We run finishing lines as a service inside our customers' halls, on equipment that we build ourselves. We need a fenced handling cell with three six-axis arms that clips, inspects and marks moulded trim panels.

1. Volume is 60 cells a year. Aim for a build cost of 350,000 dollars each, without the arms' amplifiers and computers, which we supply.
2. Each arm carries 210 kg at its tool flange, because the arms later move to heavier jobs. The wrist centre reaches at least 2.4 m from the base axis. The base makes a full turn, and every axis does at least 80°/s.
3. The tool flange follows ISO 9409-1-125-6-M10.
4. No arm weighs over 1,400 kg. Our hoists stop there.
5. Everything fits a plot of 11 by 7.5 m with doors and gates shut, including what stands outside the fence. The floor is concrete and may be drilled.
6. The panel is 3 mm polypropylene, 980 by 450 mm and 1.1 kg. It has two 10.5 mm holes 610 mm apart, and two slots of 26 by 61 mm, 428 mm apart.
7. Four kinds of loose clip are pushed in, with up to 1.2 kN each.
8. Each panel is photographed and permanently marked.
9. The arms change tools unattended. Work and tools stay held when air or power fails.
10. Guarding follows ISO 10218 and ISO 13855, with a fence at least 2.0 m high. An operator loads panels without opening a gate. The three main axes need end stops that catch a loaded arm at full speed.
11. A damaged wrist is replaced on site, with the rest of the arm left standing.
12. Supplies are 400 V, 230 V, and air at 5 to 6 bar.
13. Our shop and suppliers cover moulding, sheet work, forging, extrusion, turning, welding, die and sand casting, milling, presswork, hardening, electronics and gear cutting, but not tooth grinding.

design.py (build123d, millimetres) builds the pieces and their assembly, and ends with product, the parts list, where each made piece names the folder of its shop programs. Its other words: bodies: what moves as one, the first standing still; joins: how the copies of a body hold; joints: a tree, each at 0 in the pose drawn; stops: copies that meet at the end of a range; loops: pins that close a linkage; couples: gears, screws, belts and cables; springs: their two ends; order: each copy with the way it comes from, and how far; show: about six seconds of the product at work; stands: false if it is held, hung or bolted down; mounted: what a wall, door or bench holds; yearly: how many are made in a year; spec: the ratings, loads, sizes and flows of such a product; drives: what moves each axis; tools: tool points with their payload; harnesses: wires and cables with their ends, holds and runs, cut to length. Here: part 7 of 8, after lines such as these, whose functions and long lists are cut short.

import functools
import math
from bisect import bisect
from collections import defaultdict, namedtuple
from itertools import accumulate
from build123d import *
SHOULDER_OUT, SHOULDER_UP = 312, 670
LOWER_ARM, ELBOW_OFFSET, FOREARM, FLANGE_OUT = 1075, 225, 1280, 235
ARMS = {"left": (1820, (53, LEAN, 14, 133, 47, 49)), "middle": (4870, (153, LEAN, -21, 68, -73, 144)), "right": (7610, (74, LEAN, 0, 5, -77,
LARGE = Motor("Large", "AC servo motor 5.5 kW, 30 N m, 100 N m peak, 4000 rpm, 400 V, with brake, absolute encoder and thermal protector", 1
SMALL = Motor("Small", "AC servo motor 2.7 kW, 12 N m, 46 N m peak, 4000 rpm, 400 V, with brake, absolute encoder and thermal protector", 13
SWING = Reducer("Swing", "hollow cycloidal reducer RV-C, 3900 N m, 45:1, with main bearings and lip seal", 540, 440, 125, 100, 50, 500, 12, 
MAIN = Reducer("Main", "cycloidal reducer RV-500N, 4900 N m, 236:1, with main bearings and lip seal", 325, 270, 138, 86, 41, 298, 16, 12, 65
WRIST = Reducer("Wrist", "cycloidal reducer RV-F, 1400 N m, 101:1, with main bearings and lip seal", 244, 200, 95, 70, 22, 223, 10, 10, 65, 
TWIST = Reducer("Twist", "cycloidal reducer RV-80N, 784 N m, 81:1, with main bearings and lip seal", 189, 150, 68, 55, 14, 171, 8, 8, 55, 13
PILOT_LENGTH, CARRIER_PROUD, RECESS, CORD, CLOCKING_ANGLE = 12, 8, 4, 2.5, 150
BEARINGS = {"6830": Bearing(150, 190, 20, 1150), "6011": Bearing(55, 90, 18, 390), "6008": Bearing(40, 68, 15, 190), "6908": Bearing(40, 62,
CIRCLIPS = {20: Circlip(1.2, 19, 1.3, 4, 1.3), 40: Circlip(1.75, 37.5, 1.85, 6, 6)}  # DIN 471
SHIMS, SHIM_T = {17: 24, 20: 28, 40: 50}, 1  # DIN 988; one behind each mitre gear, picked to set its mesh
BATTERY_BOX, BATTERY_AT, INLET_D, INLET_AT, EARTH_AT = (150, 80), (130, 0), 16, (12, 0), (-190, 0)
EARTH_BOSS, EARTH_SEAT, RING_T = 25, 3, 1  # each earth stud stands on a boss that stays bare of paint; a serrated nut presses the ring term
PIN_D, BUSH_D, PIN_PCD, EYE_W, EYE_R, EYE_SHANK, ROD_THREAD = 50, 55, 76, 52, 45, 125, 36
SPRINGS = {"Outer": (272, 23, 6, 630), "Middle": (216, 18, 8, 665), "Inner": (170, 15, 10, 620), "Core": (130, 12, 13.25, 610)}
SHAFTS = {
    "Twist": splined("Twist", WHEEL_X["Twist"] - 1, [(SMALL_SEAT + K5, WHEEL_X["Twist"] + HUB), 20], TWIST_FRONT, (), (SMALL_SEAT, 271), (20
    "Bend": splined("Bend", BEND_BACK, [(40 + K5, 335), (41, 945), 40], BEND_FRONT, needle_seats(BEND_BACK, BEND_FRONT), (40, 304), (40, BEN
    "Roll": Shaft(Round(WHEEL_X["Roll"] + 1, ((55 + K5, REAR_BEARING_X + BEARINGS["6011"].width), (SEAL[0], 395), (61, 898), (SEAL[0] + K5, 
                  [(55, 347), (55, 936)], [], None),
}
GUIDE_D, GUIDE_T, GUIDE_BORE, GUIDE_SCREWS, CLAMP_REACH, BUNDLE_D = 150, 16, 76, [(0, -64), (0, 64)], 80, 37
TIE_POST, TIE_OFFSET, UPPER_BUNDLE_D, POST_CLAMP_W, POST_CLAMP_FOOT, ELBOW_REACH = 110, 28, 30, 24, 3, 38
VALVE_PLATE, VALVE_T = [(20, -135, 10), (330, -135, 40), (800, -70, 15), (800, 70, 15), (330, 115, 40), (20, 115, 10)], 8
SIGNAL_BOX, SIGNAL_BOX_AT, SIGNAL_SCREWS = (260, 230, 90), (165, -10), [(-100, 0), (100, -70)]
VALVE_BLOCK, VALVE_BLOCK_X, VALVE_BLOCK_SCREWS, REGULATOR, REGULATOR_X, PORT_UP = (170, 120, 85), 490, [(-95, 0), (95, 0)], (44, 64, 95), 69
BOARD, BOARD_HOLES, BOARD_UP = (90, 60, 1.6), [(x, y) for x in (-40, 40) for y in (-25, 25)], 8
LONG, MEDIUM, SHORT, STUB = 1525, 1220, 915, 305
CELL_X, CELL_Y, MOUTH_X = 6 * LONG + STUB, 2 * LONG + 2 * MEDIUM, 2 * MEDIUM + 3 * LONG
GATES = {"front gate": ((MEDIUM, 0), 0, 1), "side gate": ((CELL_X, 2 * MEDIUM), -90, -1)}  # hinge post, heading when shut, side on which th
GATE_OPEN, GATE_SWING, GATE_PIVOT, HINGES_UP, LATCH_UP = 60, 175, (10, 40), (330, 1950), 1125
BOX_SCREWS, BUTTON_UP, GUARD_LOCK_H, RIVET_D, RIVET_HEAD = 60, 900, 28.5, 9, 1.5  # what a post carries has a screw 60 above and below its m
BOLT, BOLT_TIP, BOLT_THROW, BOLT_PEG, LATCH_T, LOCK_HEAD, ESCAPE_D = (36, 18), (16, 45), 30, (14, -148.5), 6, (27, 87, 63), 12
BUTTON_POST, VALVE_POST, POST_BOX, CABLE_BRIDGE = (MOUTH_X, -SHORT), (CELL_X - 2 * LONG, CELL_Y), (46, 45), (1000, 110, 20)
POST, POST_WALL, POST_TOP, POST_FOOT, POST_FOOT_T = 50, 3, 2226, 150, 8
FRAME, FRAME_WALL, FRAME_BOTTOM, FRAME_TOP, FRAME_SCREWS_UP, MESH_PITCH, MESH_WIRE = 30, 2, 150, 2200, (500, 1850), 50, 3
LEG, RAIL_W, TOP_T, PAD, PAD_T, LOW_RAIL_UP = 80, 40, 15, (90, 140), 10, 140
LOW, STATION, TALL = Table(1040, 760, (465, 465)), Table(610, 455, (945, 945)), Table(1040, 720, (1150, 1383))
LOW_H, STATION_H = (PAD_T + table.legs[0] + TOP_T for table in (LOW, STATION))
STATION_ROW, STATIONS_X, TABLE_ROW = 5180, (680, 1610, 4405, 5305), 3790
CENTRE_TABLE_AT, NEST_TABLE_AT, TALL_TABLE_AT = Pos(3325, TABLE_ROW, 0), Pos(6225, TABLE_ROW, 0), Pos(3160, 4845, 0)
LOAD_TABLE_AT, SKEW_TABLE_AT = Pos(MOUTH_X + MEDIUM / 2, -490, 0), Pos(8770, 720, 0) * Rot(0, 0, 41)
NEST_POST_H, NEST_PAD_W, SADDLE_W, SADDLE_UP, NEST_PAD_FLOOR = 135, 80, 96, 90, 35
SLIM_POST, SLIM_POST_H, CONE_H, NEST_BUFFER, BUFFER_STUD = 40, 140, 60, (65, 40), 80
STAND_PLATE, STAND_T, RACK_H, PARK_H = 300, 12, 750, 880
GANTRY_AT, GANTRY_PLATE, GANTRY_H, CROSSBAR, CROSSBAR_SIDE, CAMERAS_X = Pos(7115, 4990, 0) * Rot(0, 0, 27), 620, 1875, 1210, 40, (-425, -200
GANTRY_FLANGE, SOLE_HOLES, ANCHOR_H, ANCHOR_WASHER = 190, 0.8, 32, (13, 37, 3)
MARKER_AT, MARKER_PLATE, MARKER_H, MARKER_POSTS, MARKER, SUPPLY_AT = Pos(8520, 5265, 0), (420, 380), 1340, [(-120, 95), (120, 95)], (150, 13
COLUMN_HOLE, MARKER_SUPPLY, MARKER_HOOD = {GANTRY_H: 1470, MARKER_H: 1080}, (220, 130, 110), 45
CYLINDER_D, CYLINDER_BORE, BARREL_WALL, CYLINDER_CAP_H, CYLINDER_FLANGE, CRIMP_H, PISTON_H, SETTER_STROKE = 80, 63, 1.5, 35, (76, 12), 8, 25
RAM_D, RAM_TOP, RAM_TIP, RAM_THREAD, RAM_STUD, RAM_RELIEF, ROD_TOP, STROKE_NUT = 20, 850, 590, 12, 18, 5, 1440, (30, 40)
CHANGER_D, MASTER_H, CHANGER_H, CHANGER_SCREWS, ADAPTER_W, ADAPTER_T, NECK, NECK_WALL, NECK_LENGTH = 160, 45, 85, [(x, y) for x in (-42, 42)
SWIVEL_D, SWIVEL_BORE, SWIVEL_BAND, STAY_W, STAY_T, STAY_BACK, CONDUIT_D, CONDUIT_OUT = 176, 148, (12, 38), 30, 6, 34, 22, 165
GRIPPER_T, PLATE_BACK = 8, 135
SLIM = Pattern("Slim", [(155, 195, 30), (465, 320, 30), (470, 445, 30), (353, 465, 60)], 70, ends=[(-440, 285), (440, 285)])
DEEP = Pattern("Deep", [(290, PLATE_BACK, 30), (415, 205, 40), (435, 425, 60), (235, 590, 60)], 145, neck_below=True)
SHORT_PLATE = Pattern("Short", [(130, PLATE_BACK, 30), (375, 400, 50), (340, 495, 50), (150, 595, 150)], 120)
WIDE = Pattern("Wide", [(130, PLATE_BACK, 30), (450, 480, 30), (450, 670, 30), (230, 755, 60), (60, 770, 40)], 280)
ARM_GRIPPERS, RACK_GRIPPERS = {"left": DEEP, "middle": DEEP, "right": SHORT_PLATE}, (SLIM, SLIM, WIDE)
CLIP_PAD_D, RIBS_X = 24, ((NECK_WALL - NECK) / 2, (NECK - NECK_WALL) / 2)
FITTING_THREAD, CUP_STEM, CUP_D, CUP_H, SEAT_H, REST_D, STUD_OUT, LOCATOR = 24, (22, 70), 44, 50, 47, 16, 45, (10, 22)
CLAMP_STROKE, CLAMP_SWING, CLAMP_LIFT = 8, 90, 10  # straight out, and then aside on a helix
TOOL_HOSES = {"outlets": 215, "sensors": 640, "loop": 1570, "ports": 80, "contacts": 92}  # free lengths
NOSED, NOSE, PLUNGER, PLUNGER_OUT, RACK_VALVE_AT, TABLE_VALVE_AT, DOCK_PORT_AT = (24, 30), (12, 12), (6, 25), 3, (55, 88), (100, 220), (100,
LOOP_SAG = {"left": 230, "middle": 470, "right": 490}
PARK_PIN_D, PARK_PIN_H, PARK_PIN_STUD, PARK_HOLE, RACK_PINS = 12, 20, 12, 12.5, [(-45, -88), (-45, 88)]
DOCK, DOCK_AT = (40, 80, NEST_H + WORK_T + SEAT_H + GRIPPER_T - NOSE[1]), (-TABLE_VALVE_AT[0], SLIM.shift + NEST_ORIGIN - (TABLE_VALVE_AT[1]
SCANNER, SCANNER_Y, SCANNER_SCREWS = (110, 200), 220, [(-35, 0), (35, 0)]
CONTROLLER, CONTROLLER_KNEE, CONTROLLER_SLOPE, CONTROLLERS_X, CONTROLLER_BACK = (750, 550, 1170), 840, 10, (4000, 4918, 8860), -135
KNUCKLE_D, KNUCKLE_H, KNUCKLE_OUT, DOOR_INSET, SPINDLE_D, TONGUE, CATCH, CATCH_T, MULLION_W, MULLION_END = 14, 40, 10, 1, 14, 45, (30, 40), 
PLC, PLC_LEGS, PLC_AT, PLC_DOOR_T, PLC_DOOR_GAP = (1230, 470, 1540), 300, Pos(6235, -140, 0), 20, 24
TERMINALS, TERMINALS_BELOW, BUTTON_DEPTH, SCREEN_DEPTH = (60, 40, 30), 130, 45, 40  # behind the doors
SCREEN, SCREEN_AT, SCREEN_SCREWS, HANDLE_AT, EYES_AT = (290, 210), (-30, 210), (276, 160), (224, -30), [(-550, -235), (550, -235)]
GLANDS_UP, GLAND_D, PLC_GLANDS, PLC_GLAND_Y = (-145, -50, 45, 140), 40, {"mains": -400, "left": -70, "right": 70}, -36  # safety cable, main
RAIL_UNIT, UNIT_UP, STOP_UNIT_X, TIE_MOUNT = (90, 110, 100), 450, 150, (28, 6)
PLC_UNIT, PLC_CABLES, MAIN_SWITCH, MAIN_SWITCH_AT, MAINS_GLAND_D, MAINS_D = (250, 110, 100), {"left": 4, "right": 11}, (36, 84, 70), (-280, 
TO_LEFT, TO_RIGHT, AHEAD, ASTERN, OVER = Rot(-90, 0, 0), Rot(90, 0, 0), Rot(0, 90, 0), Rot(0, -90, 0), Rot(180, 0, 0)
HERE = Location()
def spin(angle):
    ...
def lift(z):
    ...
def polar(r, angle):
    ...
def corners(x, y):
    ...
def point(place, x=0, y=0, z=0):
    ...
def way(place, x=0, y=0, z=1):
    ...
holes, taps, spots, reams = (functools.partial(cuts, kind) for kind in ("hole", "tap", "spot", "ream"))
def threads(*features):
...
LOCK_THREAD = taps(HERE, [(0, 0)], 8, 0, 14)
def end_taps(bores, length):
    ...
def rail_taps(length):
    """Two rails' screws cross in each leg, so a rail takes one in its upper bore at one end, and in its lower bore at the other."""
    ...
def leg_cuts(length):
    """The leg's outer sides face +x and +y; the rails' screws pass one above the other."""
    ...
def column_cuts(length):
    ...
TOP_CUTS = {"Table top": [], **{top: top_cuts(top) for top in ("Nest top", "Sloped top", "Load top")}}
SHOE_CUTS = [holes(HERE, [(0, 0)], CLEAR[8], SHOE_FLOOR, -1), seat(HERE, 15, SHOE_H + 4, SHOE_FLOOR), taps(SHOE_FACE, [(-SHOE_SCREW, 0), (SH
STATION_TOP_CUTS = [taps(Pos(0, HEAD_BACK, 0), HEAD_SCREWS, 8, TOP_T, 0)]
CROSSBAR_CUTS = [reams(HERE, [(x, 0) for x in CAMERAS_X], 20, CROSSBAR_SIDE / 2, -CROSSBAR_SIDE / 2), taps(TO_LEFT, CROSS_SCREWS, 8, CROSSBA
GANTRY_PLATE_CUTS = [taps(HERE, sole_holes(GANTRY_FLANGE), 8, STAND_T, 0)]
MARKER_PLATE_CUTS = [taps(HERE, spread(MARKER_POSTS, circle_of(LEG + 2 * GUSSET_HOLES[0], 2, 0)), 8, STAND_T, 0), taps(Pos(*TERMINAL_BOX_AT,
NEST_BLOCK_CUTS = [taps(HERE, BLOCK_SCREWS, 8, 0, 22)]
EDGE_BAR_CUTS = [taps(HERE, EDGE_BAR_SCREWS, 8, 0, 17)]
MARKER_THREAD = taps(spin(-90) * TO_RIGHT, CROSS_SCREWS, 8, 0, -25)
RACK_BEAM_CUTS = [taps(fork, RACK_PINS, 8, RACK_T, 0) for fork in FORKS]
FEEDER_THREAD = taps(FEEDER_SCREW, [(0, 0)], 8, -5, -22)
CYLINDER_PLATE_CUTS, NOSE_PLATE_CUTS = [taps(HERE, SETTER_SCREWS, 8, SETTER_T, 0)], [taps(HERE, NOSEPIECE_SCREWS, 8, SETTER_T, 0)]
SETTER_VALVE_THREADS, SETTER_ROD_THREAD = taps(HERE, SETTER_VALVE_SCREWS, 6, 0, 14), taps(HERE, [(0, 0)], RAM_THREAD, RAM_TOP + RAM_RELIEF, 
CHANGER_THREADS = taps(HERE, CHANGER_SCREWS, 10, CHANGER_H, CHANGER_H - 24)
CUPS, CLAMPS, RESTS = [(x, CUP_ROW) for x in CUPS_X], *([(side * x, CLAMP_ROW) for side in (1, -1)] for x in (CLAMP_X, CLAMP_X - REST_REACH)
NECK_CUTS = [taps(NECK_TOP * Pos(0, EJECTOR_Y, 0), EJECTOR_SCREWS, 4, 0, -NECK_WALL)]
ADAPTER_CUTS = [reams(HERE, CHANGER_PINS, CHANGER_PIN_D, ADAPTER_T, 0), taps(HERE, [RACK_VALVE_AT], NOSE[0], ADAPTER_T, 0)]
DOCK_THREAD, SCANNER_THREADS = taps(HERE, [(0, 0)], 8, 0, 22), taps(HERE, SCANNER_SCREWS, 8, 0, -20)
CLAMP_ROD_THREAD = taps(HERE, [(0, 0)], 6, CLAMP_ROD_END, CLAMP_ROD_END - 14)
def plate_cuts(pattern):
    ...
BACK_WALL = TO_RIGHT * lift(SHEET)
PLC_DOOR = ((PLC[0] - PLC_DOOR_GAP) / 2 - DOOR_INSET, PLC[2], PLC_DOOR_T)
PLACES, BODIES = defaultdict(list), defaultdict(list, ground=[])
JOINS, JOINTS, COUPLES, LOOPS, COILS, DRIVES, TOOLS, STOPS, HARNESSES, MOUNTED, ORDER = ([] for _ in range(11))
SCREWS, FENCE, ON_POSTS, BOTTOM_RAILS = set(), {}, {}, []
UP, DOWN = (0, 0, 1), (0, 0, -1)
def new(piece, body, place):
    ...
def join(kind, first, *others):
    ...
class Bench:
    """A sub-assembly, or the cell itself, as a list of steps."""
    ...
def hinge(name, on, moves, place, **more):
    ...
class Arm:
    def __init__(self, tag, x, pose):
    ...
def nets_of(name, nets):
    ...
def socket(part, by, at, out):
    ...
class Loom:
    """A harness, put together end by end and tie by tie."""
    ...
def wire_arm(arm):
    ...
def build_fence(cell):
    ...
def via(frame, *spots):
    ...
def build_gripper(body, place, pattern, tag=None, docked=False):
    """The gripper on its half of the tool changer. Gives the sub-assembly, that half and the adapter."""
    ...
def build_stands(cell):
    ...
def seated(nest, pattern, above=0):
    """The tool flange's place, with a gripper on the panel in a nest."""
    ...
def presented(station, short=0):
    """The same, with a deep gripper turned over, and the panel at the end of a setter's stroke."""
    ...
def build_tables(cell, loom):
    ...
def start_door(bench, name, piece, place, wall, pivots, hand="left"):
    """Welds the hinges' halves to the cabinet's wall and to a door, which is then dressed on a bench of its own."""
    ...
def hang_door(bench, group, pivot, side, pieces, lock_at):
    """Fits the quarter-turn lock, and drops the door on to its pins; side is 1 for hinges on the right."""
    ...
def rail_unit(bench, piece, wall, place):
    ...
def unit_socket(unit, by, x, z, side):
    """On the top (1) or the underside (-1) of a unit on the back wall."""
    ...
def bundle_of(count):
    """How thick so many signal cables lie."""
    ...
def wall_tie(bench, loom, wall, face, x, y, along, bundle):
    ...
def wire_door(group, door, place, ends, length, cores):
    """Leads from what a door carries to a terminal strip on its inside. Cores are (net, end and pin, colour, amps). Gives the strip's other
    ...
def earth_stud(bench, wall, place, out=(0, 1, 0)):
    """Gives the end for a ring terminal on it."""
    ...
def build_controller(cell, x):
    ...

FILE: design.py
def build_plc(cell, looms):
    width, depth, height = PLC
    place, bench = PLC_AT * lift(PLC_LEGS), Bench("PLC cabinet")
    shell = bench.fit("PLC shell", "ground", place)
    mullion = bench.fit("PLC mullion", "ground", place * Pos(0, -depth, height / 2) * TO_LEFT, -1, 30)
    join("weld", shell, mullion, bench.fit("PLC top", "ground", place * lift(height), travel=30))
    walls = {}
    for side in (-1, 1):
        walls[side] = bench.fit("PLC side", "ground", place * Pos(side * (width / 2 - SHEET), 0, height / 2) * Rot(0, 90 * side, 0), travel=30)
        foot = bench.fit("PLC foot", "ground", PLC_AT * Pos(side * width / 2, -depth / 2, 0) * spin(-90 * side), -1, 30)
        MOUNTED.append(bench.fit("PLC sole", "ground", foot.place * Pos(0, -SHEET, 0), -1, 30))
        join("weld", shell, foot, walls[side])
        join("weld", foot, MOUNTED[-1])
    bench.put(*[new("Lifting eye", "ground", place * Pos(x, y, height + 2 * SHEET)) for x, y in EYES_AT], side=UP, travel=30)
    bench.put(*[new("Nut M12", "ground", place * Pos(x, y, height - SHEET) * OVER) for x, y in EYES_AT], side=DOWN, travel=30)
    back, left_wall, inlet = place * BACK_WALL, place * Pos(SHEET - width / 2, 0, 0) * spin(90) * TO_RIGHT, PLC_GLANDS["mains"]
    bench.put(*[new("Large grommet", "ground", place * Pos(PLC_GLANDS[name], PLC_GLAND_Y, SHEET)) for name in looms], side=UP, travel=20)
    gland = bench.fit("Cable gland", "ground", place * Pos(inlet, PLC_GLAND_Y, 0) * OVER, travel=20)
    bench.fit("Gland nut", "ground", place * Pos(inlet, PLC_GLAND_Y, SHEET), travel=20)
    plc, supply, switch = (rail_unit(bench, piece, shell, back * Pos(*at, 0)) for piece, at in (("Safety PLC", (0, UNIT_UP)), ("Power supply", (inlet, UNIT_UP)), ("Main switch", MAIN_SWITCH_AT)))
    main_earth, earth = earth_stud(bench, shell, back * Pos(inlet - 100, 260, 0), (1, 0, 0)), earth_stud(bench, walls[-1], left_wall * Pos(-40, 300, 0))
    roots = {side: wall_tie(bench, looms[name], shell, back, PLC_GLANDS[name], 222, (0, -1), bundle_of(PLC_CABLES[name])) for side, name in ((-1, "left"), (1, "right"))}
    # The mains lead is gripped by its gland. Its earth goes to the cabinet first, and its live and neutral to the main switch; the supply is earthed from a second stud
    mains, switched, feed, lead = Loom("mains lead"), Loom("supply lead"), Loom("safety PLC supply", after=earth["on"]), Loom("screen lead", after="@PLC left door")
    below, above = ({**socket(switch, "screw", (0, side * MAIN_SWITCH[1] / 2, 30), (0, side, 0)), "row": way(back, 1, 0, 0), "pitch": MAIN_SWITCH[0] / 2} for side in (-1, 1))
    mains.ends.update(site={"by": "open", "at": point(PLC_AT, inlet, PLC_GLAND_Y, 15), "out": UP}, jacket={"by": "strip", "at": point(back, inlet, 205, TIE_MOUNT[1] + MAINS_D / 2 + 0.5), "along": UP, "out": UP}, switch=below, earth=main_earth)
    mains.holds["gland"] = {"by": gland.name, "at": point(gland.place, z=10), "along": UP}
    mains.run("site", "gland", wall_tie(bench, mains, shell, back, inlet, 130, (0, 1), MAINS_D), "jacket")
    mains.run("jacket", point(back, inlet + 25, 235, 22), point(back, MAIN_SWITCH_AT[0] - 25, 215, 30), "switch", cover="sleeve")
    mains.run("jacket", point(back, inlet, 255, 40), point(back, inlet - 40, 268, 22), "earth")
    mains.cable("site", "jacket", 1.5, MAINS_D, ("L", "N", "PE"), 1)
    mains.wires += [["L", "jacket.1", "switch.1", "1.5 mm2 brown", 1], ["N", "jacket.2", "switch.2", "1.5 mm2 blue", 1], ["PE", "jacket.3", "earth.1", "1.5 mm2 green-yellow"]]
    switched.ends.update(switch=above, supply=unit_socket(supply, "pluggable 5.08 3", 0, 30, -1), earth=earth)
    switched.run("switch", point(back, MAIN_SWITCH_AT[0] - 20, 385, 35), point(back, inlet + 60, 340, 45), point(back, inlet + 15, 335, 35), "supply", cover="sleeve")
    switched.run("supply", point(back, inlet - 30, 340, 30), point(back, inlet - 185, 370, 40), "earth")
    switched.wires += [["L_SWITCHED", "switch.1", "supply.1", "1.5 mm2 brown", 1], ["N_SWITCHED", "switch.2", "supply.2", "1.5 mm2 blue", 1], ["PE", "earth.1", "supply.3", "1.5 mm2 green-yellow"]]
    feed.ends.update(supply=unit_socket(supply, "pluggable 5.08 2", 22, 60, 1), plc=unit_socket(plc, "pluggable 5.08 2", -22, 60, 1))
    feed.run("supply", point(back, inlet + 50, UNIT_UP + 115, 60), point(back, -50, UNIT_UP + 115, 60), "plc")
    feed.cable("supply", "plc", 0.75, 5.6, ("+24V", "0V"), 4)
    fork, hinge_tie = wall_tie(bench, lead, shell, back, inlet - 100, 660, (-1, 0), 10), wall_tie(bench, lead, walls[-1], left_wall, 60 - depth, 600, (0, -1), 10)
    for side, name, piece in ((-1, "left", "PLC screen door"), (1, "right", "PLC door")):
        at = place * Pos(side * (PLC_DOOR_GAP + PLC_DOOR[0]) / 2, -depth, height / 2) * TO_RIGHT
        pivots = [place * Pos(side * (width / 2 + KNUCKLE_OUT), -depth, z) * spin(90 + 90 * side) for z in (200, height - 200)]
        group, door = start_door(bench, f"PLC {name} door", piece, at, walls[side], pivots, name)
        if side < 0:
            screen = group.fit("Touch screen", door.body, at * Pos(*SCREEN_AT, PLC_DOOR_T), travel=60)
            group.screw(4, 8, door.body, screen.place * lift(-SHEET) * OVER, corners(*SCREEN_SCREWS))
            cores = [("+24V", "screen.1", "brown", 1), ("0V", "screen.2", "blue", 1), ("PE", "screen.3", "green-yellow", 0)]
            strip = wire_door(group, door, screen.place, {"screen": socket(screen, "pluggable 5.08 3", (0, 0, -SCREEN_DEPTH), DOWN)}, 190, cores)
            carried = wall_tie(group, lead, door, at * lift(PLC_DOOR_T - SHEET) * Rot(0, 180, 0), PLC_DOOR[0] / 2 - 110, -170, (0, 1), 10)
            lead.ends.update(strip=strip, data=socket(screen, "RJ45", (-80, 0, -SCREEN_DEPTH), DOWN), supply=unit_socket(supply, "pluggable 5.08 3", -22, 30, 1), plc=unit_socket(plc, "RJ45", 22, 30, 1))
            lead.run("plc", point(back, -20, 650, 25), fork, point(place, -570, -60, 670), point(place, -595, -350, 680), hinge_tie, point(place, -585, -395, 400), point(place, -490, -450, 400), carried,
                     point(place, -470, -400, 820), point(place, -430, -370, 950), "data")
            lead.run("supply", point(back, inlet - 45, 635, 25), fork)
            lead.run(carried, point(place, -440, -420, 740), point(place, -360, -390, 825), "strip")
            lead.cable("supply", "strip", 0.75, 5.7, [net for net, *_ in cores], 1)
            lead.cables.append({"kind": "Cat6", "d": 6, "from": "plc", "to": "data", "amps": 0.02})
        hang_door(bench, group, pivots[0], side, ("Handle body", "Handle lever"), at * Pos(-side * HANDLE_AT[0], HANDLE_AT[1], PLC_DOOR_T))
    cell.take(bench, (0, -1, 0), 100)
    return plc, roots


def wire_fence(cell, controllers, plc, roots, looms):
    """Two harnesses run from the safety PLC along the underside of the fence. The right one crosses the side gate's sill, and takes the stations' air along"""
    low, aside, near = FRAME_BOTTOM - 8, POST / 2 + 16, 250
    kinds = {  # section, diameter, plug, nets, amps
        "stop unit": (0.5, 6.7, "pluggable 3.81 6", ("+24V", "ENABLE_A", "0V", "ENABLE_B", "STOP_A", "STOP_B"), 0.5),
        "gate": (0.34, 5.9, "M12 8", ("+24V", "LOCKED_A", "0V", "LOCKED_B", "UNLOCK", "RESET"), 0.4),
        "stop": (0.34, 5.2, "M12 4", ("TEST_A", "STOP_A", "TEST_B", "STOP_B"), 0.05),
        "sender": (0.34, 5.2, "M12 4", ("+24V", "TEST", "0V", "RANGE"), 0.2),
        "receiver": (0.34, 5.2, "M12 4", ("+24V", "FREE_A", "0V", "FREE_B"), 0.2),
        "dock": (0.34, 5.2, "M12 4", ("+24V", "OPEN", "0V", "PRESENT"), 0.1),
        "interlock": (0.34, 5.6, "M12 5", ("+24V", "ENABLE_A", "0V", "ENABLE_B", "IS_OFF"), 0.2),
    }
    kinds["scanner"] = (*kinds["receiver"][:4], 0.3)

    def connect(loom, side, name, kind, part, at, out):
        """Plugs a cable into the PLC, and leads it to the first tie."""
        mm2, d, plug, nets, amps = kinds[kind]
        column, row = divmod(sum(end.startswith("PLC") for end in loom.ends), 4)
        x, depth = side * (22 + 40 * column), 25 + 20 * row
        loom.ends[name] = {"on": part.name, "by": plug, "at": at, "out": out, "keyed": "by length and label", "fitted_in_place": True, **({"row": (1, 0, 0)} if kind == "stop unit" else {})}
        loom.ends[f"PLC {name}"] = {**unit_socket(plc, f"pluggable 3.81 {len(nets)}", x, depth, -1), "fitted_in_place": True}
        loom.run(f"PLC {name}", point(plc.place, 0.8 * x + 14 * side, -110, depth - 5), point(plc.place, 0.2 * x + 56 * side, -185, 26), roots[side])
        loom.cable(f"PLC {name}", name, mm2, d, nets_of(name, nets), amps)

    def under(loom, x, y, heading, count):
        """A tie round the bottom rail and so many cables."""
        rail = next(rail for rail, place, bay in BOTTOM_RAILS if abs((spot := point(place.inverse(), x, y)).X) < bay / 2 and abs(spot.Y) < 1)
        return loom.tie(rail, (x, y, FRAME_BOTTOM - bundle_of(count) / 2 - 2.5), (*polar(1, heading), 0))

    def to_controller(loom, side, start, number, *spots):
        unit, plate = controllers[number - 1]
        name, gland = f"stop unit {number}", plate.place * Pos(0, GLANDS_UP[0], 0)
        connect(loom, side, name, "stop unit", unit, point(unit.place, 0, -RAIL_UNIT[1] / 2, 60), DOWN)
        loom.run(start, *spots, point(gland, 70, 0, 85), point(gland, 5, 0, 45), point(gland, z=-60), point(unit.place, 25, -230, 75), name)

    def up_post(loom, side, start, name, kind, depth, corner, count=1):
        """Round a post's corner, and up its face to the plug under what it carries."""
        post, face, bottom = ON_POSTS[name]
        connect(loom, side, name, kind, FENCE[name], point(face, 0, -depth, bottom), DOWN)
        ties = [wall_tie(cell, loom, post, face * TO_RIGHT * lift(-RIVET_HEAD), 0, z, (0, 1), bundle_of(count)) for z in range(280, bottom - 100, 300)]
        spots = [(*corner, low + 10), (corner[0] / 4, -14 - count, low + 60)] if ties else [(*corner, low - 30), (corner[0] / 3, -depth, low - 50)]
        loom.run(start, *(point(face, *spot) for spot in spots), *ties, name)
        return ties

    def leave(loom, side, name, x, heading, count):
        gland, first = PLC_AT * Pos(PLC_GLANDS[name], PLC_GLAND_Y, PLC_LEGS), under(loom, x, 0, heading, count)
        loom.run(roots[side], point(gland), point(gland, *polar(50, heading), -125), first)
        return first

    loom, (gate, second, third) = looms["left"], (2 * MEDIUM + k * LONG for k in range(3))
    first = leave(loom, -1, "left", third + near, 180, PLC_CABLES["left"])
    ties = [under(loom, post - gap, 0, 180, 2 + (post - gap >= third - LONG / 2)) for post in (third, second) for gap in (near, LONG // 2, LONG - near)]
    loom.run(first, (third, -aside, low), *ties[:3], (second, -aside, low), *ties[3:])
    to_controller(loom, -1, first, 2, (third, -2 * aside, low))
    to_controller(loom, -1, ties[1], 1)
    up_post(loom, -1, ties[-1], "front gate", "gate", 20, (70, -5))
    up_post(loom, -1, ties[-1], "front gate stop", "stop", 24, (-70, -5))

    # the load bay
    loom, left, right, back = looms["right"], MOUTH_X, MOUTH_X + MEDIUM, LOW.depth / 2
    first = leave(loom, 1, "right", left - near, 0, PLC_CABLES["right"])
    crossing = [loom.tie(FENCE["load rail"], point(LOAD_TABLE_AT, x, back + bundle_of(count) / 2 + 0.5, PAD_T + LOW_RAIL_UP), (1, 0, 0)) for x, count in ((-300, 9), (300, 8))]
    ties = [under(loom, right + gap, 0, 0, 5) for gap in (near, MEDIUM / 2, MEDIUM - near)] + [under(loom, CELL_X, gap, 90, 4) for gap in (near, MEDIUM - near)]
    loom.run(first, (left, -aside - 5, low - 25), *crossing, (right, -aside - 5, low - 25), *ties[:3], (CELL_X - 60, 60, low - 15), *ties[3:])
    for name, start, x, side, gaps in (("sender", first, left, -1, [SHORT - near]), ("receiver", crossing[1], right, 1, [near, SHORT - near])):
        wing = [under(loom, x, -gap, -90, 1 + (side < 0)) for gap in gaps]
        loom.run(start, (x - 65, -75, low - 5), *wing)
        up_post(loom, 1, wing[-1], name, name, 16, (side * 55, 25))
        if side < 0:
            up_post(loom, 1, wing[-1], "load stop", "stop", 24, (70, -5))
    ceiling = wall_tie(cell, loom, FENCE["load top"], FENCE["load top"].place * OVER, 250, 0, (-1, 0), bundle_of(2))
    loom.run(crossing[1], *(point(LOAD_TABLE_AT, *spot) for spot in ((385, back + 10, 215), (400, back - 70, 330), (365, 100, 440), (315, 5, 462))), ceiling)
    for name, side in (("outer scanner", -1), ("inner scanner", 1)):
        connect(loom, 1, name, "scanner", FENCE[name], point(FENCE[name].place, 0, -side * SCANNER[0] / 2, -45), (0, -side, 0))
        loom.run(ceiling, point(LOAD_TABLE_AT, 90, side * 10, 450), point(LOAD_TABLE_AT, 15, side * 60, 432), name)
    dock = FENCE["dock"]
    connect(loom, 1, "dock", "dock", dock, point(dock.place, 0, DOCK[1] / 2, 60), (0, 1, 0))
    loom.run(crossing[0], *via(LOAD_TABLE_AT, (-215, back + 25, 200), (-125, back + 45, 390), (-105, back + 20, LOW_H + 40)), "dock")
    loom.ends.update({"dock air": socket(dock, "fitting", (0, DOCK[1] / 2, 25), (0, 1, 0)), "dock site": {"by": "open", "at": point(LOAD_TABLE_AT, -400, back + 40, 15), "out": UP}})
    loom.run("dock site", point(LOAD_TABLE_AT, -385, back + 30, 120), crossing[0], *via(LOAD_TABLE_AT, (-235, back + 25, 200), (-140, back + 30, 390), (-115, back + 12, LOW_H + 18)), "dock air")
    loom.cables.append({"kind": "PU hose 6x4", "d": 6, "from": "dock site", "to": "dock air"})
    to_controller(loom, 1, ties[2], 3, (CELL_X - 150, -50, low))
    up_post(loom, 1, ties[-1], "side gate", "gate", 20, (-70, -5))
    up_post(loom, 1, ties[-1], "side gate stop", "stop", 24, (70, -5))

    # on round the cell, to the marker's interlock and the dump valve
    gaps, sill = (near, LONG // 2, LONG - near), [(-75, -70, 95), (-95, 20, 30), (-20, 95, 10), (0, 180, 9)]
    posts = [(CELL_X, 2 * MEDIUM + k * LONG) for k in range(2)]
    side_ties = [under(loom, x, y + gap, 90, 2) for x, y in posts for gap in gaps]
    loom.run(ties[-1], *((CELL_X + x, MEDIUM + y, z) for x, y, z in sill), *((CELL_X + x, 2 * MEDIUM - y, z) for x, y, z in sill[::-1]), side_ties[0], dressed=True)
    loom.run(*side_ties[:3], (CELL_X - aside, posts[1][1], low), *side_ties[3:])
    rear = [under(loom, CELL_X - k * LONG - gap, CELL_Y, 180, 2 - k) for k in range(2) for gap in gaps]
    loom.run(side_ties[-1], (CELL_X - 60, CELL_Y - 60, low - 10), *rear[:3], (CELL_X - LONG, CELL_Y - aside, low), *rear[3:])
    marker = FENCE["marker"].place * Pos(-70, 0, MARKER_SUPPLY[2])
    connect(loom, 1, "marker", "interlock", FENCE["marker"], point(marker), UP)
    loom.run(rear[2], point(marker, -10, 200, 35), point(marker, 0, 70, 105), point(marker, 0, 10, 92), "marker")

    # air from the site, through the dump valve, to the stations
    foot, top = up_post(loom, 1, rear[-1], "dump valve", "interlock", 20, (-70, -5), 9)
    _, face, bottom = ON_POSTS["dump valve"]
    loom.ends.update({name: {"on": FENCE["dump valve"].name, "by": "fitting", "at": point(face, 0, -depth, bottom), "out": DOWN} for name, depth in (("outlets", 48), ("inlet", 76))})
    loom.ends["air site"] = {"by": "open", "at": point(face, 0, -75, 15), "out": UP}
    loom.cables.append({"kind": "PU hose 10x7", "d": 10, "from": "air site", "to": "inlet"})
    loom.run("air site", point(face, 0, -50, 140), foot)
    for name in ("outlets", "inlet"):
        loom.run(top, name)
    start, spots = foot, [point(face, 20, -22, low + 50), point(face, 90, -5, low)]
    for x in (VALVE_POST[0] - k * LONG - gap for k in range(4) for gap in gaps):
        ahead = [station for station in STATIONS_X if station < x]
        if not ahead:
            break
        tie = under(loom, x, CELL_Y, 180, 2 * len(ahead))
        loom.run(start, *spots, tie)
        start, spots = tie, [(x - near, CELL_Y + aside + 5, low)] * ((VALVE_POST[0] - x) % LONG == gaps[-1])
        if x - ahead[-1] < 2 * near:
            loom.run(tie, (ahead[-1] + 130, CELL_Y - 45, 105), (ahead[-1] + 30, CELL_Y - 66, 75), FENCE["station ties"][ahead[-1]])


def couple_gripper(cell, arm):
    place = arm.on_flange * lift(TOOL_FACE)
    master, swivel = new("Changer master", arm.flange, place), new("Changer swivel", arm.tilt, arm.on_tilt * TWIST_AT * lift(TOOL_FACE))
    cell.put(master, swivel, side=way(place), travel=80)
    cell.screw(8, 16, arm.tilt, arm.on_tilt * TWIST_AT * STAY_AT * lift(STAY_T))
    cell.screw(10, 40, arm.flange, place * lift(25), TOOL_SCREWS, 70)
    gripper, half, _ = build_gripper(f"{arm.tag} gripper", place, ARM_GRIPPERS[arm.tag], arm.tag)
    cell.take(gripper, way(place), 40)
    # springs keep the changer's balls locked; the third valve frees them, through the gripper's stand valve or a bare master's bypass
    hinge(half.body, arm.flange, half.body, place * lift(MASTER_H + 10), type="slide", range=[0, 30], comes_out=True, holds_by=[master.name, half.name])
    # three hoses and the sensors' cable run in a conduit that is clamped at both ends, and long enough to wind round the forearm as J4 turns
    post, halfway, sag, level = arm.posts["tool"], arm.on_wrist * Rot(-arm.pose[3] / 2, 0, 0), Vector(0, 0, LOOP_SAG[arm.tag]), sum(SWIVEL_BAND) / 2
    loom = Loom(f"{arm.tag} wrist loop", after=master.name)
    loom.ends.update(
        valves=socket(arm.valves, "fitting", (VALVE_BLOCK[0] / 2, -50, 20), (1, 0, 0)),
        changer=socket(swivel, "fitting", (0, -SWIVEL_D / 2, level), (0, -1, 0)),
        board={"board": arm.board.name, "ref": "J3", "after": arm.board.name, "fitted_in_place": True},
        contacts=socket(swivel, "lead", (*polar(SWIVEL_D / 2, -110), level), (*polar(1, -110), 0)))
    loom.holds.update(
        post={"by": post.name, "at": point(post.place, z=PORT_UP), "along": way(post.place, 1, 0, 0)},
        swivel={"by": swivel.name, "at": point(swivel.place, 0, -CONDUIT_OUT, level), "along": way(swivel.place, 0, 1, 0)})
    spots = [point(post.place, 145, -30, 10), point(halfway, -370, -270, 0) - sag, point(arm.on_wrist, -30, -320, 0) - sag / 6, point(swivel.place, 0, -280, 0)]
    loom.runs += [
        ["valves", TOOL_HOSES["outlets"], "post"],
        ["board", TOOL_HOSES["sensors"], *(list(point(arm.on_elbow, *spot)) for spot in ((235, -40, 445), (295, -45, 438), (400, -78, 433), (600, -78, 433))), "post"],
        {"via": ["post", TOOL_HOSES["loop"], *map(list, spots), "swivel"], "cover": "conduit 17"},
        ["swivel", TOOL_HOSES["ports"], "changer"],
        ["swivel", TOOL_HOSES["contacts"], "contacts"],
    ]
    loom.cables += [{"kind": "PU hose 6x4", "d": 6, "from": "valves", "to": "changer"}] * 3
    loom.cable("board", "contacts", 0.25, 4.8, ("VALVE24V", "GND", "IN1", "IN2"), 0.05, kind="robot cable")


CELL = Bench()
ROBOTS = [Arm(tag, x, pose) for tag, (x, pose) in ARMS.items()]
for robot in ROBOTS:
    robot.build(CELL)
    wire_arm(robot)
LOOMS = {name: Loom(f"{name} fence harness") for name in ("left", "right")}
build_tables(CELL, LOOMS["right"])
build_stands(CELL)
for robot in ROBOTS:
    couple_gripper(CELL, robot)
build_fence(CELL)
wire_fence(CELL, [build_controller(CELL, x) for x in CONTROLLERS_X], *build_plc(CELL, LOOMS), LOOMS)


def reach(arm, flange, sense):
    """The joints' moves that take an arm's tool flange to a place, with J5 bent to one side (1 or -1)."""
    centre = point(flange, z=-FLANGE_OUT) - point(arm.on_base)
    out, up = math.hypot(centre.X, centre.Y) - SHOULDER_OUT, centre.Z - SHOULDER_UP
    span, fore = math.hypot(out, up), math.hypot(FOREARM, ELBOW_OFFSET)
    heading = math.degrees(math.atan2(centre.Y, centre.X))
    lean = math.degrees(math.atan2(out, up) - math.acos((span**2 + LOWER_ARM**2 - fore**2) / (2 * span * LOWER_ARM)))
    raised = math.degrees(math.acos((LOWER_ARM**2 + fore**2 - span**2) / (2 * fore * LOWER_ARM)) - math.atan2(ELBOW_OFFSET, FOREARM)) - 90
    elbow = spin(heading) * Rot(0, lean - raised, 0)
    ahead = way(elbow.inverse() * flange)
    roll, bend = math.degrees(math.atan2(sense * ahead.Y, -sense * ahead.Z)), sense * math.degrees(math.acos(ahead.X))
    side = way((elbow * Rot(roll, bend, 0) * AHEAD).inverse() * flange, 1, 0, 0)
    pose = heading, lean, raised, roll, bend, math.degrees(math.atan2(side.Y, side.X))
    return turned_by(arm, *(round((to - now + 180) % 360 - 180, 2) for to, now in zip(pose, arm.pose)))


def turned_by(arm, *angles):
    return {arm.axis(number): angle for number, angle in enumerate(angles, 1)}


def clamps(arm, part, to):
    return {f"{arm.tag} clamp {k + 1} {part}": to for k in range(len(CLAMPS))}


LEFT, MIDDLE, RIGHT = ROBOTS
TALL_NEST, LOW_NEST = PLACES["Sloped top"][0] * lift(TOP_T) * spin(180), NEST_TABLE_AT * lift(LOW_H) * spin(180)
SHOW = [{"move": move, "seconds": seconds} for seconds, move in (
    (0.5, dict.fromkeys(GATES, GATE_OPEN)),
    (0.2, {f"{gate} bolt": BOLT_THROW for gate in GATES}),
    (0.8, clamps(LEFT, "piston", CLAMP_STROKE) | clamps(RIGHT, "piston", CLAMP_STROKE) | turned_by(MIDDLE, 0, -35, -10) | turned_by(RIGHT, 0, -45, -35, 0, 20)),
    (1.4, clamps(LEFT, "arm", CLAMP_SWING) | clamps(RIGHT, "arm", CLAMP_SWING) | reach(LEFT, seated(TALL_NEST, DEEP, 40), 1) | reach(MIDDLE, presented(3, 300), -1) | reach(RIGHT, seated(LOW_NEST, SHORT_PLATE, 400), -1)),
    (0.5, reach(LEFT, seated(TALL_NEST, DEEP), 1) | reach(MIDDLE, presented(3), -1) | reach(RIGHT, seated(LOW_NEST, SHORT_PLATE), -1)),
    (0.5, clamps(LEFT, "arm", 0) | clamps(RIGHT, "arm", 0) | {"station 3 ram": SETTER_STROKE}),
    (0.5, clamps(LEFT, "piston", 0) | clamps(RIGHT, "piston", 0) | {"station 3 ram": 0}),
    (0.6, reach(LEFT, seated(TALL_NEST * Pos(0, 400, 0), DEEP, 450), 1) | reach(RIGHT, seated(LOW_NEST, SHORT_PLATE, 400), -1)),
    (1.4, reach(LEFT, presented(2, 400), 1)),
    (0.5, reach(LEFT, presented(2), 1)),
    (0.5, {"station 2 ram": SETTER_STROKE}),
    (0.5, {"station 2 ram": 0}),
)]
SPEC = {"grams": 3 * 1_240_000 + 3_000_000, "volts": 400}  # three arms; floor plates, fence, tables, grippers and empty cabinets are an estimate


# ---- Pieces

YELLOW, GREY, SLATE, BLACK, RED, PALE = "#cbdc1e paint", "#8f9aa0 paint", "#3c454e paint", "#1e1f22 paint", "#d0161e plastic", "#c2d0dc paint"
DUCTILE, STEEL, C45, CASE_STEEL, ALLOY, ALUMINIUM = "ductile iron", "mild steel S235", "steel C45", "case-hardening steel 16MnCr5", "alloy steel 42CrMo4", "aluminium 6061-T6"
PIECES = {}


def made(name, material, finish, *features, **more):
    tapped = threads(*features) + more.pop("threads", [])
    PIECES[name] = {"folder": name.lower().replace(" ", "_"), "material": material, "finish": finish, **({"threads": tapped} if tapped else {}), **more}


def bought(name, what, material, finish, grams, *features, **more):
    tapped = threads(*features) + more.pop("threads", [])
    PIECES[name] = {"bought": what, "material": material, "finish": finish, "grams": grams, **({"threads": tapped} if tapped else {}), **more}


made("Floor plate", STEEL, SLATE, *FLOOR_PLATE_CUTS)
made("Base", DUCTILE, GREY, *BASE_CUTS)
made("Connector plate", STEEL, GREY, *CONNECTOR_PLATE_CUTS)
made("Turret", DUCTILE, YELLOW, *TURRET_CUTS, *TURRET_STUDS)
made("Lower arm", DUCTILE, YELLOW, *LOWER_ARM_CUTS, *LOWER_ARM_STUDS)
made("Balancer can", DUCTILE, YELLOW, *BALANCER_CAN_CUTS)
made("Elbow housing", DUCTILE, YELLOW, *ELBOW_HOUSING_CUTS, *ELBOW_HOUSING_STUDS)
made("Forearm", "aluminium A356", YELLOW, *FOREARM_CUTS, *FOREARM_STUDS)
made("Wrist body", DUCTILE, YELLOW, *WRIST_BODY_CUTS, *WRIST_BODY_STUDS)
made("Tilt housing", DUCTILE, YELLOW, *TILT_HOUSING_CUTS)
made("Side plate", "aluminium 7075-T6", YELLOW, *SIDE_PLATE_STUDS)
made("Rod eye", C45, YELLOW, *ROD_EYE_CUTS)
made("Balancer rod", ALLOY, "chrome", threads=stud(ROD_THREAD, 7 - EYE_SHANK, 43 - EYE_SHANK))

made("Valve plate", ALUMINIUM, "aluminium", *VALVE_PLATE_CUTS)
made("Plate spacer", ALUMINIUM, "aluminium")
made("Signal box", "aluminium 5052-H32", PALE)
made("Signal board", "FR4", "green plastic")
for motor in (LARGE, SMALL):
    made(f"{motor.size} encoder cap", "ABS", RED)
for name in ("Balancer cover", "Gear cover"):
    made(name, STEEL, YELLOW)
for name in ("Cable pipe", "Balancer piston", "Spring seat", "Neck cartridge", "Bevel cartridge"):
    made(name, C45, "steel")
for name in ("Trunnion pin", "Crank pin", "Tool flange"):
    made(name, ALLOY, "blackened steel")
for name in SPRINGS:
    made(f"{name} spring", "spring steel", "blackened steel")
for name in SHAFTS:
    made(f"{name} shaft", CASE_STEEL if name == "Twist" else ALLOY, "steel")
for name in ("Centre gear", "Swing pinion", "Transfer gear", "Small mitre", "Large mitre", "Bevel shaft", *(f"{axis} {gear}" for axis in SHAFTS for gear in ("pinion", "wheel"))):
    made(name, CASE_STEEL, "steel")

for motor, grams in ((LARGE, (17000, 7000, 300, 3000, 600)), (SMALL, (8300, 3000, 130, 1600, 500))):
    parts = (("stator", BLACK, ()), ("rotor", "steel", [rotor_thread(motor)]), ("bearing", "steel", ()), ("brake", "zinc steel", ()), ("encoder", "aluminium", [encoder_threads(motor)]))
    for (part, finish, tapped), mass in zip(parts, grams):
        bought(f"{motor.size} motor {part}", motor.name, "steel", finish, mass, *tapped)
for unit, case, carrier in ((SWING, 62000, 48000), (MAIN, 21000, 36000), (WRIST, 7500, 9500), (TWIST, 4000, 5000)):
    bought(f"{unit.size} reducer case", unit.name, "steel", BLACK, case, *CASE_THREADS.get(unit, ()))
    bought(f"{unit.size} reducer carrier", unit.name, "steel", "blackened steel", carrier, carrier_threads(unit))
bought("Swing reducer input", SWING.name, "steel", "steel", 6000, SLEEVE_THREADS)
PIECES["Bend reducer carrier"] = PIECES["Wrist reducer carrier"]
for name, unit, grams in (("Main", MAIN, 1600), ("Roll", WRIST, 900), ("Bend", WRIST, 1450), ("Twist", TWIST, 220)):
    bought(f"{name} reducer input", unit.name, "steel", "steel", grams)
for seat_d in (LARGE.pilot, SMALL.pilot, *(d for unit in (SWING, MAIN, WRIST, TWIST) for d in (unit.pilot, unit.land))):
    PIECES[f"O-ring {seat_d + 3}"] = {"bought": f"ORING {seat_d + 3}x{CORD}"}
for number, (d, od, width, grams) in BEARINGS.items():
    for ring, share in (("inner", 0.4), ("outer", 0.6)):
        bought(f"Bearing {number} {ring}", f"deep groove ball bearing {number}, {d} x {od} x {width}", "bearing steel", "steel", share * grams)
# Screws (class 12.9) and dowels go in with locking compound, which also seals holes that open into grease; flat joints of grease rooms take flange sealant
for d, length in SCREWS:
    PIECES[f"Screw M{d}x{length}"] = {"bought": f"ISO4762 M{d}x{length}"}
for d in NUTS:
    PIECES[f"Nut M{d}"] = {"bought": f"ISO4032 M{d}"}
bought("Dowel", "hardened dowel pin 12 m6 x 40, steel, ISO 8734", "steel", "steel", 35)
bought("Earth stud", "weld-on earthing boss 25 x 3 with stud M6 x 15, steel 4.8, copper plated", STEEL, "copper", 15, threads=stud(6, EARTH_SEAT + 0.5, EARTH_SEAT + 15))
bought("Earth nut", "serrated flange nut M6, DIN 6923", "steel", "zinc steel", 3, taps(HERE, [(0, 0)], 6, FLANGE_NUT[1], 0))
INLET_THREAD = {"male": True, "d": INLET_D, "pitch": 1, "from": [0, 0, 0], "to": [0, 0, -24]}
bought("Air inlet", "push-in bulkhead union M16 x 1, 8 mm tube, 10 bar", "brass", "nickel", 30, threads=[INLET_THREAD])
bought("Air inlet nut", "thin nut M16 x 1", "brass", "nickel", 5, threads=[{**INLET_THREAD, "male": False, "to": [0, 0, 5]}])
bought("Needle bearing", "drawn cup needle bearing HK2016, 20 x 26 x 16", "bearing steel", "steel", 20)
bought("Thrust bearing", "needle thrust bearing AXK2035 with two washers, 20 x 35 x 4", "bearing steel", "steel", 15)
bought("Key", "parallel key DIN6885 A 6 x 6 x 22, steel C45", "steel", "steel", 6)
bought("Long bush", "wrapped composite bush 50 x 55 x 50", "steel", "bronze", 150)
bought("Short bush", "wrapped composite bush 50 x 55 x 20", "steel", "bronze", 60)
bought("Thrust disc", "thrust disc 49 x 1.5, steel-backed PTFE and bronze", "steel", "bronze", 22)
bought("Pipe seal", "rotary shaft seal 100 x 120 x 12, type A, nbr", "rubber", "black rubber", 80)
bought("Trunnion seal", "rotary shaft seal 60 x 80 x 8, type A, nbr", "rubber", "black rubber", 35)
bought("Forearm seal", "rotary shaft seal 60 x 80 x 8, type A, fkm", "rubber", "black rubber", 35)
bought("Large needle bearing", "drawn cup needle bearing HK4020 2RS, sealed, 40 x 47 x 20", "bearing steel", "steel", 50)
bought("Thrust washer", "thrust washer 20 x 30 x 1.5, steel-backed bronze", "steel", "bronze", 4)
for d, ring in CIRCLIPS.items():
    bought(f"Circlip {d}", f"shaft circlip DIN 471 {d} x {ring.thickness}, groove {ring.groove} x {ring.slot}", "spring steel", "blackened steel", ring.grams)
for d, od in SHIMS.items():
    bought(f"Shim {d}", f"shim ring {d} x {od} x {SHIM_T}, steel, DIN 988", "steel", "steel", round(0.006 * (od * od - d * d), 1))
bought("Short diamond pin", "hardened diamond dowel pin 10 m6 x 24, steel, round for 12", "steel", "steel", 13)
bought("Diamond pin", "hardened diamond dowel pin 12 m6 x 40, steel, round for 18", "steel", "steel", 29)
bought("Spring pin", "slotted roll pin 8 x 50, heavy duty, drawn as squeezed into its hole", "spring steel", "blackened steel", 11)
bought("Washer screw", "socket cap screw M12 x 45, 12.9, with captive hardened washer 24 x 2.5", "steel", "blackened steel", 62, threads=stud(12, 0, ROOT_WASHER[1] - ROOT_SCREW_LENGTH))
bought("Crush tube", "one-shot crash absorber, aluminium crush tube 44 x 125, 58 kN, 5 kJ, with end caps that grip a 24 mm rod", "aluminium", "aluminium", 160)
PIECES["Set screw"] = {"bought": "ISO4026 M{}x{}".format(*SET_SCREW)}
bought("Stop buffer", "one-shot crash absorber 100 x 46 x 60, pre-crushed aluminium honeycomb between steel plates, 165 kN over 30 mm, 4950 J", "aluminium", "aluminium", 480)
bought("Elbow stop buffer", "one-shot crash absorber 60 x 46 x 60, pre-crushed aluminium honeycomb between steel plates, 94 kN over 30 mm, 2820 J", "aluminium", "aluminium", 280)
bought("Neck pad", "stop pad 42 x 32 x 4, polyurethane 92 Shore A", "rubber", "black rubber", 7)
for name, d, grams in (("Harness", BUNDLE_D, 150), ("Long harness", BUNDLE_D, 185), ("Elbow", UPPER_BUNDLE_D, 90), ("Conduit", CONDUIT_D, 80)):
    bought(f"{name} clamp", f"rubber-lined two-piece cable clamp, {d} mm, on an M8 stem", "steel", "zinc steel", grams, threads=stud(8, 0, -12))
bought("Grease nipple", "grease nipple DIN 71412 A M8", "steel", "zinc steel", 6, threads=stud(8, 0, -7))
bought("Tie post", "hexagon standoff M8 x 110, male and female, steel", "steel", "zinc steel", 125, stud_hole(lift(TIE_POST), 8, 18), threads=stud(8, 0, -12))
bought("Post clamp", f"rubber-lined two-piece cable clamp, {UPPER_BUNDLE_D} mm, with an angle foot for M8", "steel", "zinc steel", 70)
bought("Short tie post", "hexagon standoff M8 x 55, male, steel", "steel", "zinc steel", 65, threads=stud(8, 0, -VALVE_T))
bought("Board standoff", "hexagon standoff M3 x 8, male and female, brass", "brass", "brass", 2, stud_hole(lift(BOARD_UP), 3, 6), threads=stud(3, 0, -6))
bought("Box standoff", "hexagon standoff M6 x 88, male and female, steel", "steel", "zinc steel", 58, stud_hole(lift(SIGNAL_BOX[2] - SHEET), 6, 14), threads=stud(6, 0, -8))
bought("Grommet", "rubber grommet for a 20 mm hole in 2 mm sheet", "rubber", "black rubber", 3)
bought("Base socket", "heavy-duty bulkhead socket, size 24B, 46 crimp contacts, 16 A, 500 V", "aluminium", "aluminium", 380)
bought("Battery box", "battery box with four 1.5 V D cells, 6 V, with 0.5 A fuse", "ABS", "grey plastic", 720)
bought("Valve block", "valve manifold of six places, three 3/2 solenoid valves 24 V 1 W, M12 socket, push-in ports, silencer", "aluminium", "#a5d2c0 paint", 2100)
bought("Pressure regulator", "pressure regulator with gauge, 0.5 to 8 bar, push-in ports, M8 foot", "aluminium", "dark grey plastic", 320, threads=stud(8, 0, -8))

PROFILE = "aluminium 6063-T6"
for name in ("Fence post", "Strike post", "Button post", "Post foot", "Fence stile", *(f"Fence rail {bay}" for bay in (LONG, MEDIUM, SHORT, STUB))):
    made(name, STEEL, YELLOW)
for table in (LOW, TALL, STATION):
    for length in table.legs:
        made(f"Leg {length}", PROFILE, "aluminium", *leg_cuts(length))
    for span in (table.length - 2 * LEG, table.depth - 2 * LEG):
        made(f"Rail {span}", PROFILE, "aluminium", *rail_taps(span))
for length in (NEST_POST_H, RACK_H, PARK_H, MARKER_H, GANTRY_H):
    made(f"Column {length}", PROFILE, "aluminium", *column_cuts(length))
for name, features in TOP_CUTS.items():
    made(name, ALUMINIUM, SLATE, *features)
made("Station top", ALUMINIUM, "#5b6a78 paint", *STATION_TOP_CUTS)
made("Leg foot", STEEL, BLACK)
made("Gantry plate", STEEL, SLATE, *GANTRY_PLATE_CUTS)
made("Stand plate", ALUMINIUM, "aluminium")
made("Rack beam", ALUMINIUM, "aluminium", *RACK_BEAM_CUTS)
made("Marker plate", ALUMINIUM, "aluminium", *MARKER_PLATE_CUTS)
made("Crossbar", ALUMINIUM, "aluminium", *CROSSBAR_CUTS)
made("Camera rod", C45, "blackened steel")
made("Nest pad", "acetal (POM)", "dark grey plastic")
made("Nest block", "acetal (POM)", "dark grey plastic", *NEST_BLOCK_CUTS)
made("Column foot", ALUMINIUM, BLACK)
for name, features in (("Head column", []), ("Head plate", []), ("Setter frame", []), ("Ram housing", []), ("Cylinder plate", CYLINDER_PLATE_CUTS), ("Nose plate", NOSE_PLATE_CUTS)):
    made(name, STEEL, "#6c7278 paint", *features)
for pattern in (SLIM, DEEP, SHORT_PLATE, WIDE):
    made(f"{pattern.name} gripper plate", ALUMINIUM, SLATE, *plate_cuts(pattern))
made("Gripper adapter", ALUMINIUM, "#7f8a94 paint", *ADAPTER_CUTS)
made("Gripper neck", ALUMINIUM, BLACK, *NECK_CUTS)
made("Gripper rib", ALUMINIUM, SLATE)
for name in ("Controller shell", "Controller floor", "Controller top", "Controller door", "Controller frame", "Controller lip", "Door catch", "Finger guard",
             "PLC shell", "PLC top", "PLC side", "PLC mullion", "PLC foot", "PLC sole", "PLC door", "PLC screen door"):
    made(name, STEEL, PALE)
made("Twist stub", CASE_STEEL, "steel")
for name in ("Bend stub", "Bend sleeve", "Twist sleeve"):
    made(name, ALLOY, "steel")
made("Seal ring", ALUMINIUM, "aluminium")
made("Cable guide", "acetal (POM)", "white plastic")
made("Stop slider", "structural steel S355", GREY)
made("Stop rod", ALLOY, "blackened steel")
made("Coil driver", STEEL, "zinc steel", *COIL_DRIVER_CUTS)
made("Gantry flange", ALUMINIUM, "aluminium")
made("Corner pad", STEEL, BLACK)
made("Slope shoe", ALUMINIUM, BLACK, *SHOE_CUTS)
made("Slim post", PROFILE, "aluminium", *end_taps([(0, 0)], SLIM_POST_H))
made("Nest cone", "acetal (POM)", "black plastic")
made("Edge bar", ALUMINIUM, BLACK, *EDGE_BAR_CUTS)
made("Ring bracket", STEEL, "zinc steel")
made("Clamp arm", STEEL, "blackened steel")
made("Setter ram", ALLOY, "steel", threads=stud(RAM_THREAD, RAM_TOP + 3, RAM_TOP + RAM_STUD))
made("Clip track", STEEL, BLACK)
made("Gland plate", STEEL, PALE)

PIECES["Countersunk screw"] = {"bought": "ISO10642 M8x30"}
for bay in (LONG, MEDIUM, SHORT, STUB):
    bought(f"Mesh {bay}", f"welded steel wire mesh 50 x 50 x 3, sheet {bay - POST - FRAME} x {FRAME_TOP - FRAME_BOTTOM - FRAME}", STEEL, BLACK, round(4.4 * (bay - POST - FRAME)))
for half in ("pin", "eye"):
    bought(f"Hinge {half} half", "weld-on gate hinge with flags, barrel 20 x 100", STEEL, YELLOW, 140)
for half, grams in (("master", 3300), ("swivel", 600), ("plate", 2100)):
    bought(f"Changer {half}", "robot tool changer with swivel, 220 kg, ISO 9409-1-125, ball lock held by springs and freed by air that loops through the tool, bypass valve in the master that is open until a tool is coupled, lock sensor, two self-sealing air lines and three contacts to the tool, 24 V", "aluminium", "aluminium", grams, *([CHANGER_THREADS] if half == "plate" else []))
bought("Post cap", "square tube plug 50 x 50", "HDPE", "black plastic", 25)
bought("Rivet nut", "blind rivet nut M6, flat head, sheet 0.5-3, steel", "steel", "zinc steel", 4, taps(HERE, [(0, 0)], 6, -4.7, -11.2), set=True)
bought("Guard lock", "guard lock for a slide bolt, 2500 N, locked by a spring and freed by a 24 V solenoid, with escape release, reset button, two safety outputs and an M12 socket at each end", "aluminium", YELLOW, 900, LOCK_THREAD)
bought("Escape release", PIECES["Guard lock"]["bought"], "aluminium", RED, 120, threads=stud(8, 0, -10))
bought("Stop station", "emergency stop button in a box, 40 mm head, twist release, 2 NC, M12 socket", "PA6", RED, 220)
bought("Dump valve", "safety exhaust valve, two monitored 24 V channels, lockable, with soft start and four push-in outlets 8 mm, M12 socket", "aluminium", YELLOW, 1100)
bought("Cable bridge", "floor cable protector 1000 x 110 x 20, rubber, slit underneath", "rubber", "#9b9893 plastic", 1100)
for part, finish, grams in (("latch", "#b3161c paint", 950), ("bolt", "#b3161c paint", 1600)):
    bought(f"Gate {part}", "weld-on slide bolt for a guard door, with handle, inside peg and padlock hole", STEEL, finish, grams)
bought("Light curtain", "safety light curtain bar, 1730 mm, 30 mm resolution, 24 V, M12 socket", "aluminium", YELLOW, 2500)
bought("Bowl feeder", "vibratory bowl feeder 260, 24 V, with an escapement and a socket for a 25 mm drop tube", "steel", "#7d868f paint", 14000, FEEDER_THREAD)
for part, material, finish, grams, features in (("foot", "aluminium", BLACK, 430, []), ("barrel", "stainless steel 304", "aluminium", 540, []), ("cap", "aluminium", BLACK, 420, []), ("rod", "steel", "chrome", 1700, [SETTER_ROD_THREAD])):
    bought(f"Cylinder {part}", "double-acting pneumatic cylinder, bore 63, stroke 200, 10 bar, with through rod, stroke nut, end cushions and push-in ports 8 mm", material, finish, grams, *features)
bought("Nosepiece", "clip nosepiece with ram guide 20, sprung jaws and a socket for a 25 mm drop tube", "aluminium", "#666d75 paint", 2100)
bought("Setter valve", "5/2 solenoid valve 24 V 2 W with pressure switch, silencers, push-in ports 8 mm and M12 socket", "aluminium", BLACK, 900, SETTER_VALVE_THREADS)
bought("Marker terminal box", "terminal box 130 x 70 x 60 with two M12 sockets", "aluminium", BLACK, 450)
bought("Gusset", "die-cast gusset bracket 45 x 80 x 60 for slotted profile", "aluminium", "aluminium", 150)
bought("Nest buffer", "buffer 65 x 40, polyurethane 92 Shore A, on a steel stud M8 x 80", "TPU", "#b9c22a plastic", 190, threads=stud(8, -CONE_H, -BUFFER_STUD))
bought("Datum pin", "pointed datum pin 16 x 55, hardened, with an M8 stud", "steel", "steel", 70, threads=stud(8, 0, -12))
bought("Work panel", "moulded trim panel, the cell's work", "PP", "#66686b plastic", 1100, prop=True)
bought("Camera", "inspection camera with rod clamp", "aluminium", "aluminium", 450)
bought("Camera hub", "four-port Ethernet hub with PoE, M12, IP67", "aluminium", "aluminium", 500)
bought("Marking unit", "laser marking head with safety shutter and a light-tight hood with two contact switches", "aluminium", "#7c9cc8 paint", 7000, MARKER_THREAD)
bought("Marker control", "control box of a marking head", "steel", PALE, 6000, MARKER_THREAD)
bought("Marker supply", "floor unit of a marking head, with a two-channel interlock that cuts the laser's supply and drops its shutter", "steel", BLACK, 4000)
for name, finish in (("Suction cup", "black plastic"), ("Seated cup", "#2a35b0 plastic")):
    bought(name, "flat vacuum cup 44, nitrile, 70 N, on a sprung holder M24 x 1.5 with linked push-in ports", "aluminium", finish, 130, threads=stud(FITTING_THREAD, 0, -GRIPPER_T))
bought("Ejector", "vacuum ejector with automatic blow-off pulse, vacuum switch 24 V, silencer and push-in ports", "aluminium", "aluminium", 220)
SWING_CLAMP = "pneumatic swing clamp cylinder, bore 25, 8 mm straight stroke and 90 degree swing, shut by a 110 N spring, opened by air, two linked push-in ports, M24 x 1.5 nose"
for name, finish in (("Swing clamp", "black plastic"), ("Red swing clamp", RED)):
    bought(name, SWING_CLAMP, "aluminium", finish, 200, threads=stud(FITTING_THREAD, 0, GRIPPER_T))
bought("Swing clamp piston", SWING_CLAMP, "steel", "steel", 45)
bought("Swing clamp rod", SWING_CLAMP, "steel", "steel", 165, CLAMP_ROD_THREAD)
bought("Work rest", f"rest post {REST_D} x {SEAT_H}, with a urethane face and an M8 stud", "aluminium", "#2c2f6e plastic", 40, threads=stud(8, 0, -GRIPPER_T - STUD_OUT))
bought("Clip pad", f"rest post {CLIP_PAD_D} x {SEAT_H}, with a urethane face and a stud M8 x {GRIPPER_T}", "aluminium", "#2c2f6e plastic", 60, threads=stud(8, 0, -GRIPPER_T))
bought("Stand valve", "3/2 plunger valve, normally shut, spring return, M12 nose, push-in ports 4 mm", "aluminium", "aluminium", 45, threads=stud(NOSE[0], 0, -NOSE[1]))
bought("Stand valve plunger", PIECES["Stand valve"]["bought"], "steel", "steel", 5)
bought("Dock port", "self-sealing face coupling for air, M12 nose, push-in port 6 mm", "aluminium", "aluminium", 45, threads=stud(NOSE[0], 0, -NOSE[1]))
bought("Dock", "docking post with a face coupling for air, 3/2 solenoid valve 24 V 1 W and tool-present switch, M12 socket", "aluminium", SLATE, 1300, DOCK_THREAD)
bought("Safety scanner", "safety laser scanner, 275 degrees, 5.5 m protective field, 24 V 7 W, two safety outputs, M12 socket", "aluminium", BLACK, 1400, SCANNER_THREADS)
bought("Work locator", f"shouldered locating pin {LOCATOR[0]} x {LOCATOR[1]} on a post {REST_D} x {SEAT_H}, with an M8 stud", "aluminium", "#6b2226 plastic", 42, threads=stud(8, 0, -GRIPPER_T - STUD_OUT))
bought("Locating pin", f"locating pin {PARK_PIN_D} x {PARK_PIN_H}, hardened, with an M8 stud", "steel", "blackened steel", 24, threads=stud(8, 0, -PARK_PIN_STUD))
bought("Floor anchor", "stud of a resin anchor M12", "steel", "zinc steel", 28, threads=stud(12, STAND_T, ANCHOR_H))
bought("Anchor washer", "wide washer for M12", "steel", "zinc steel", 22)
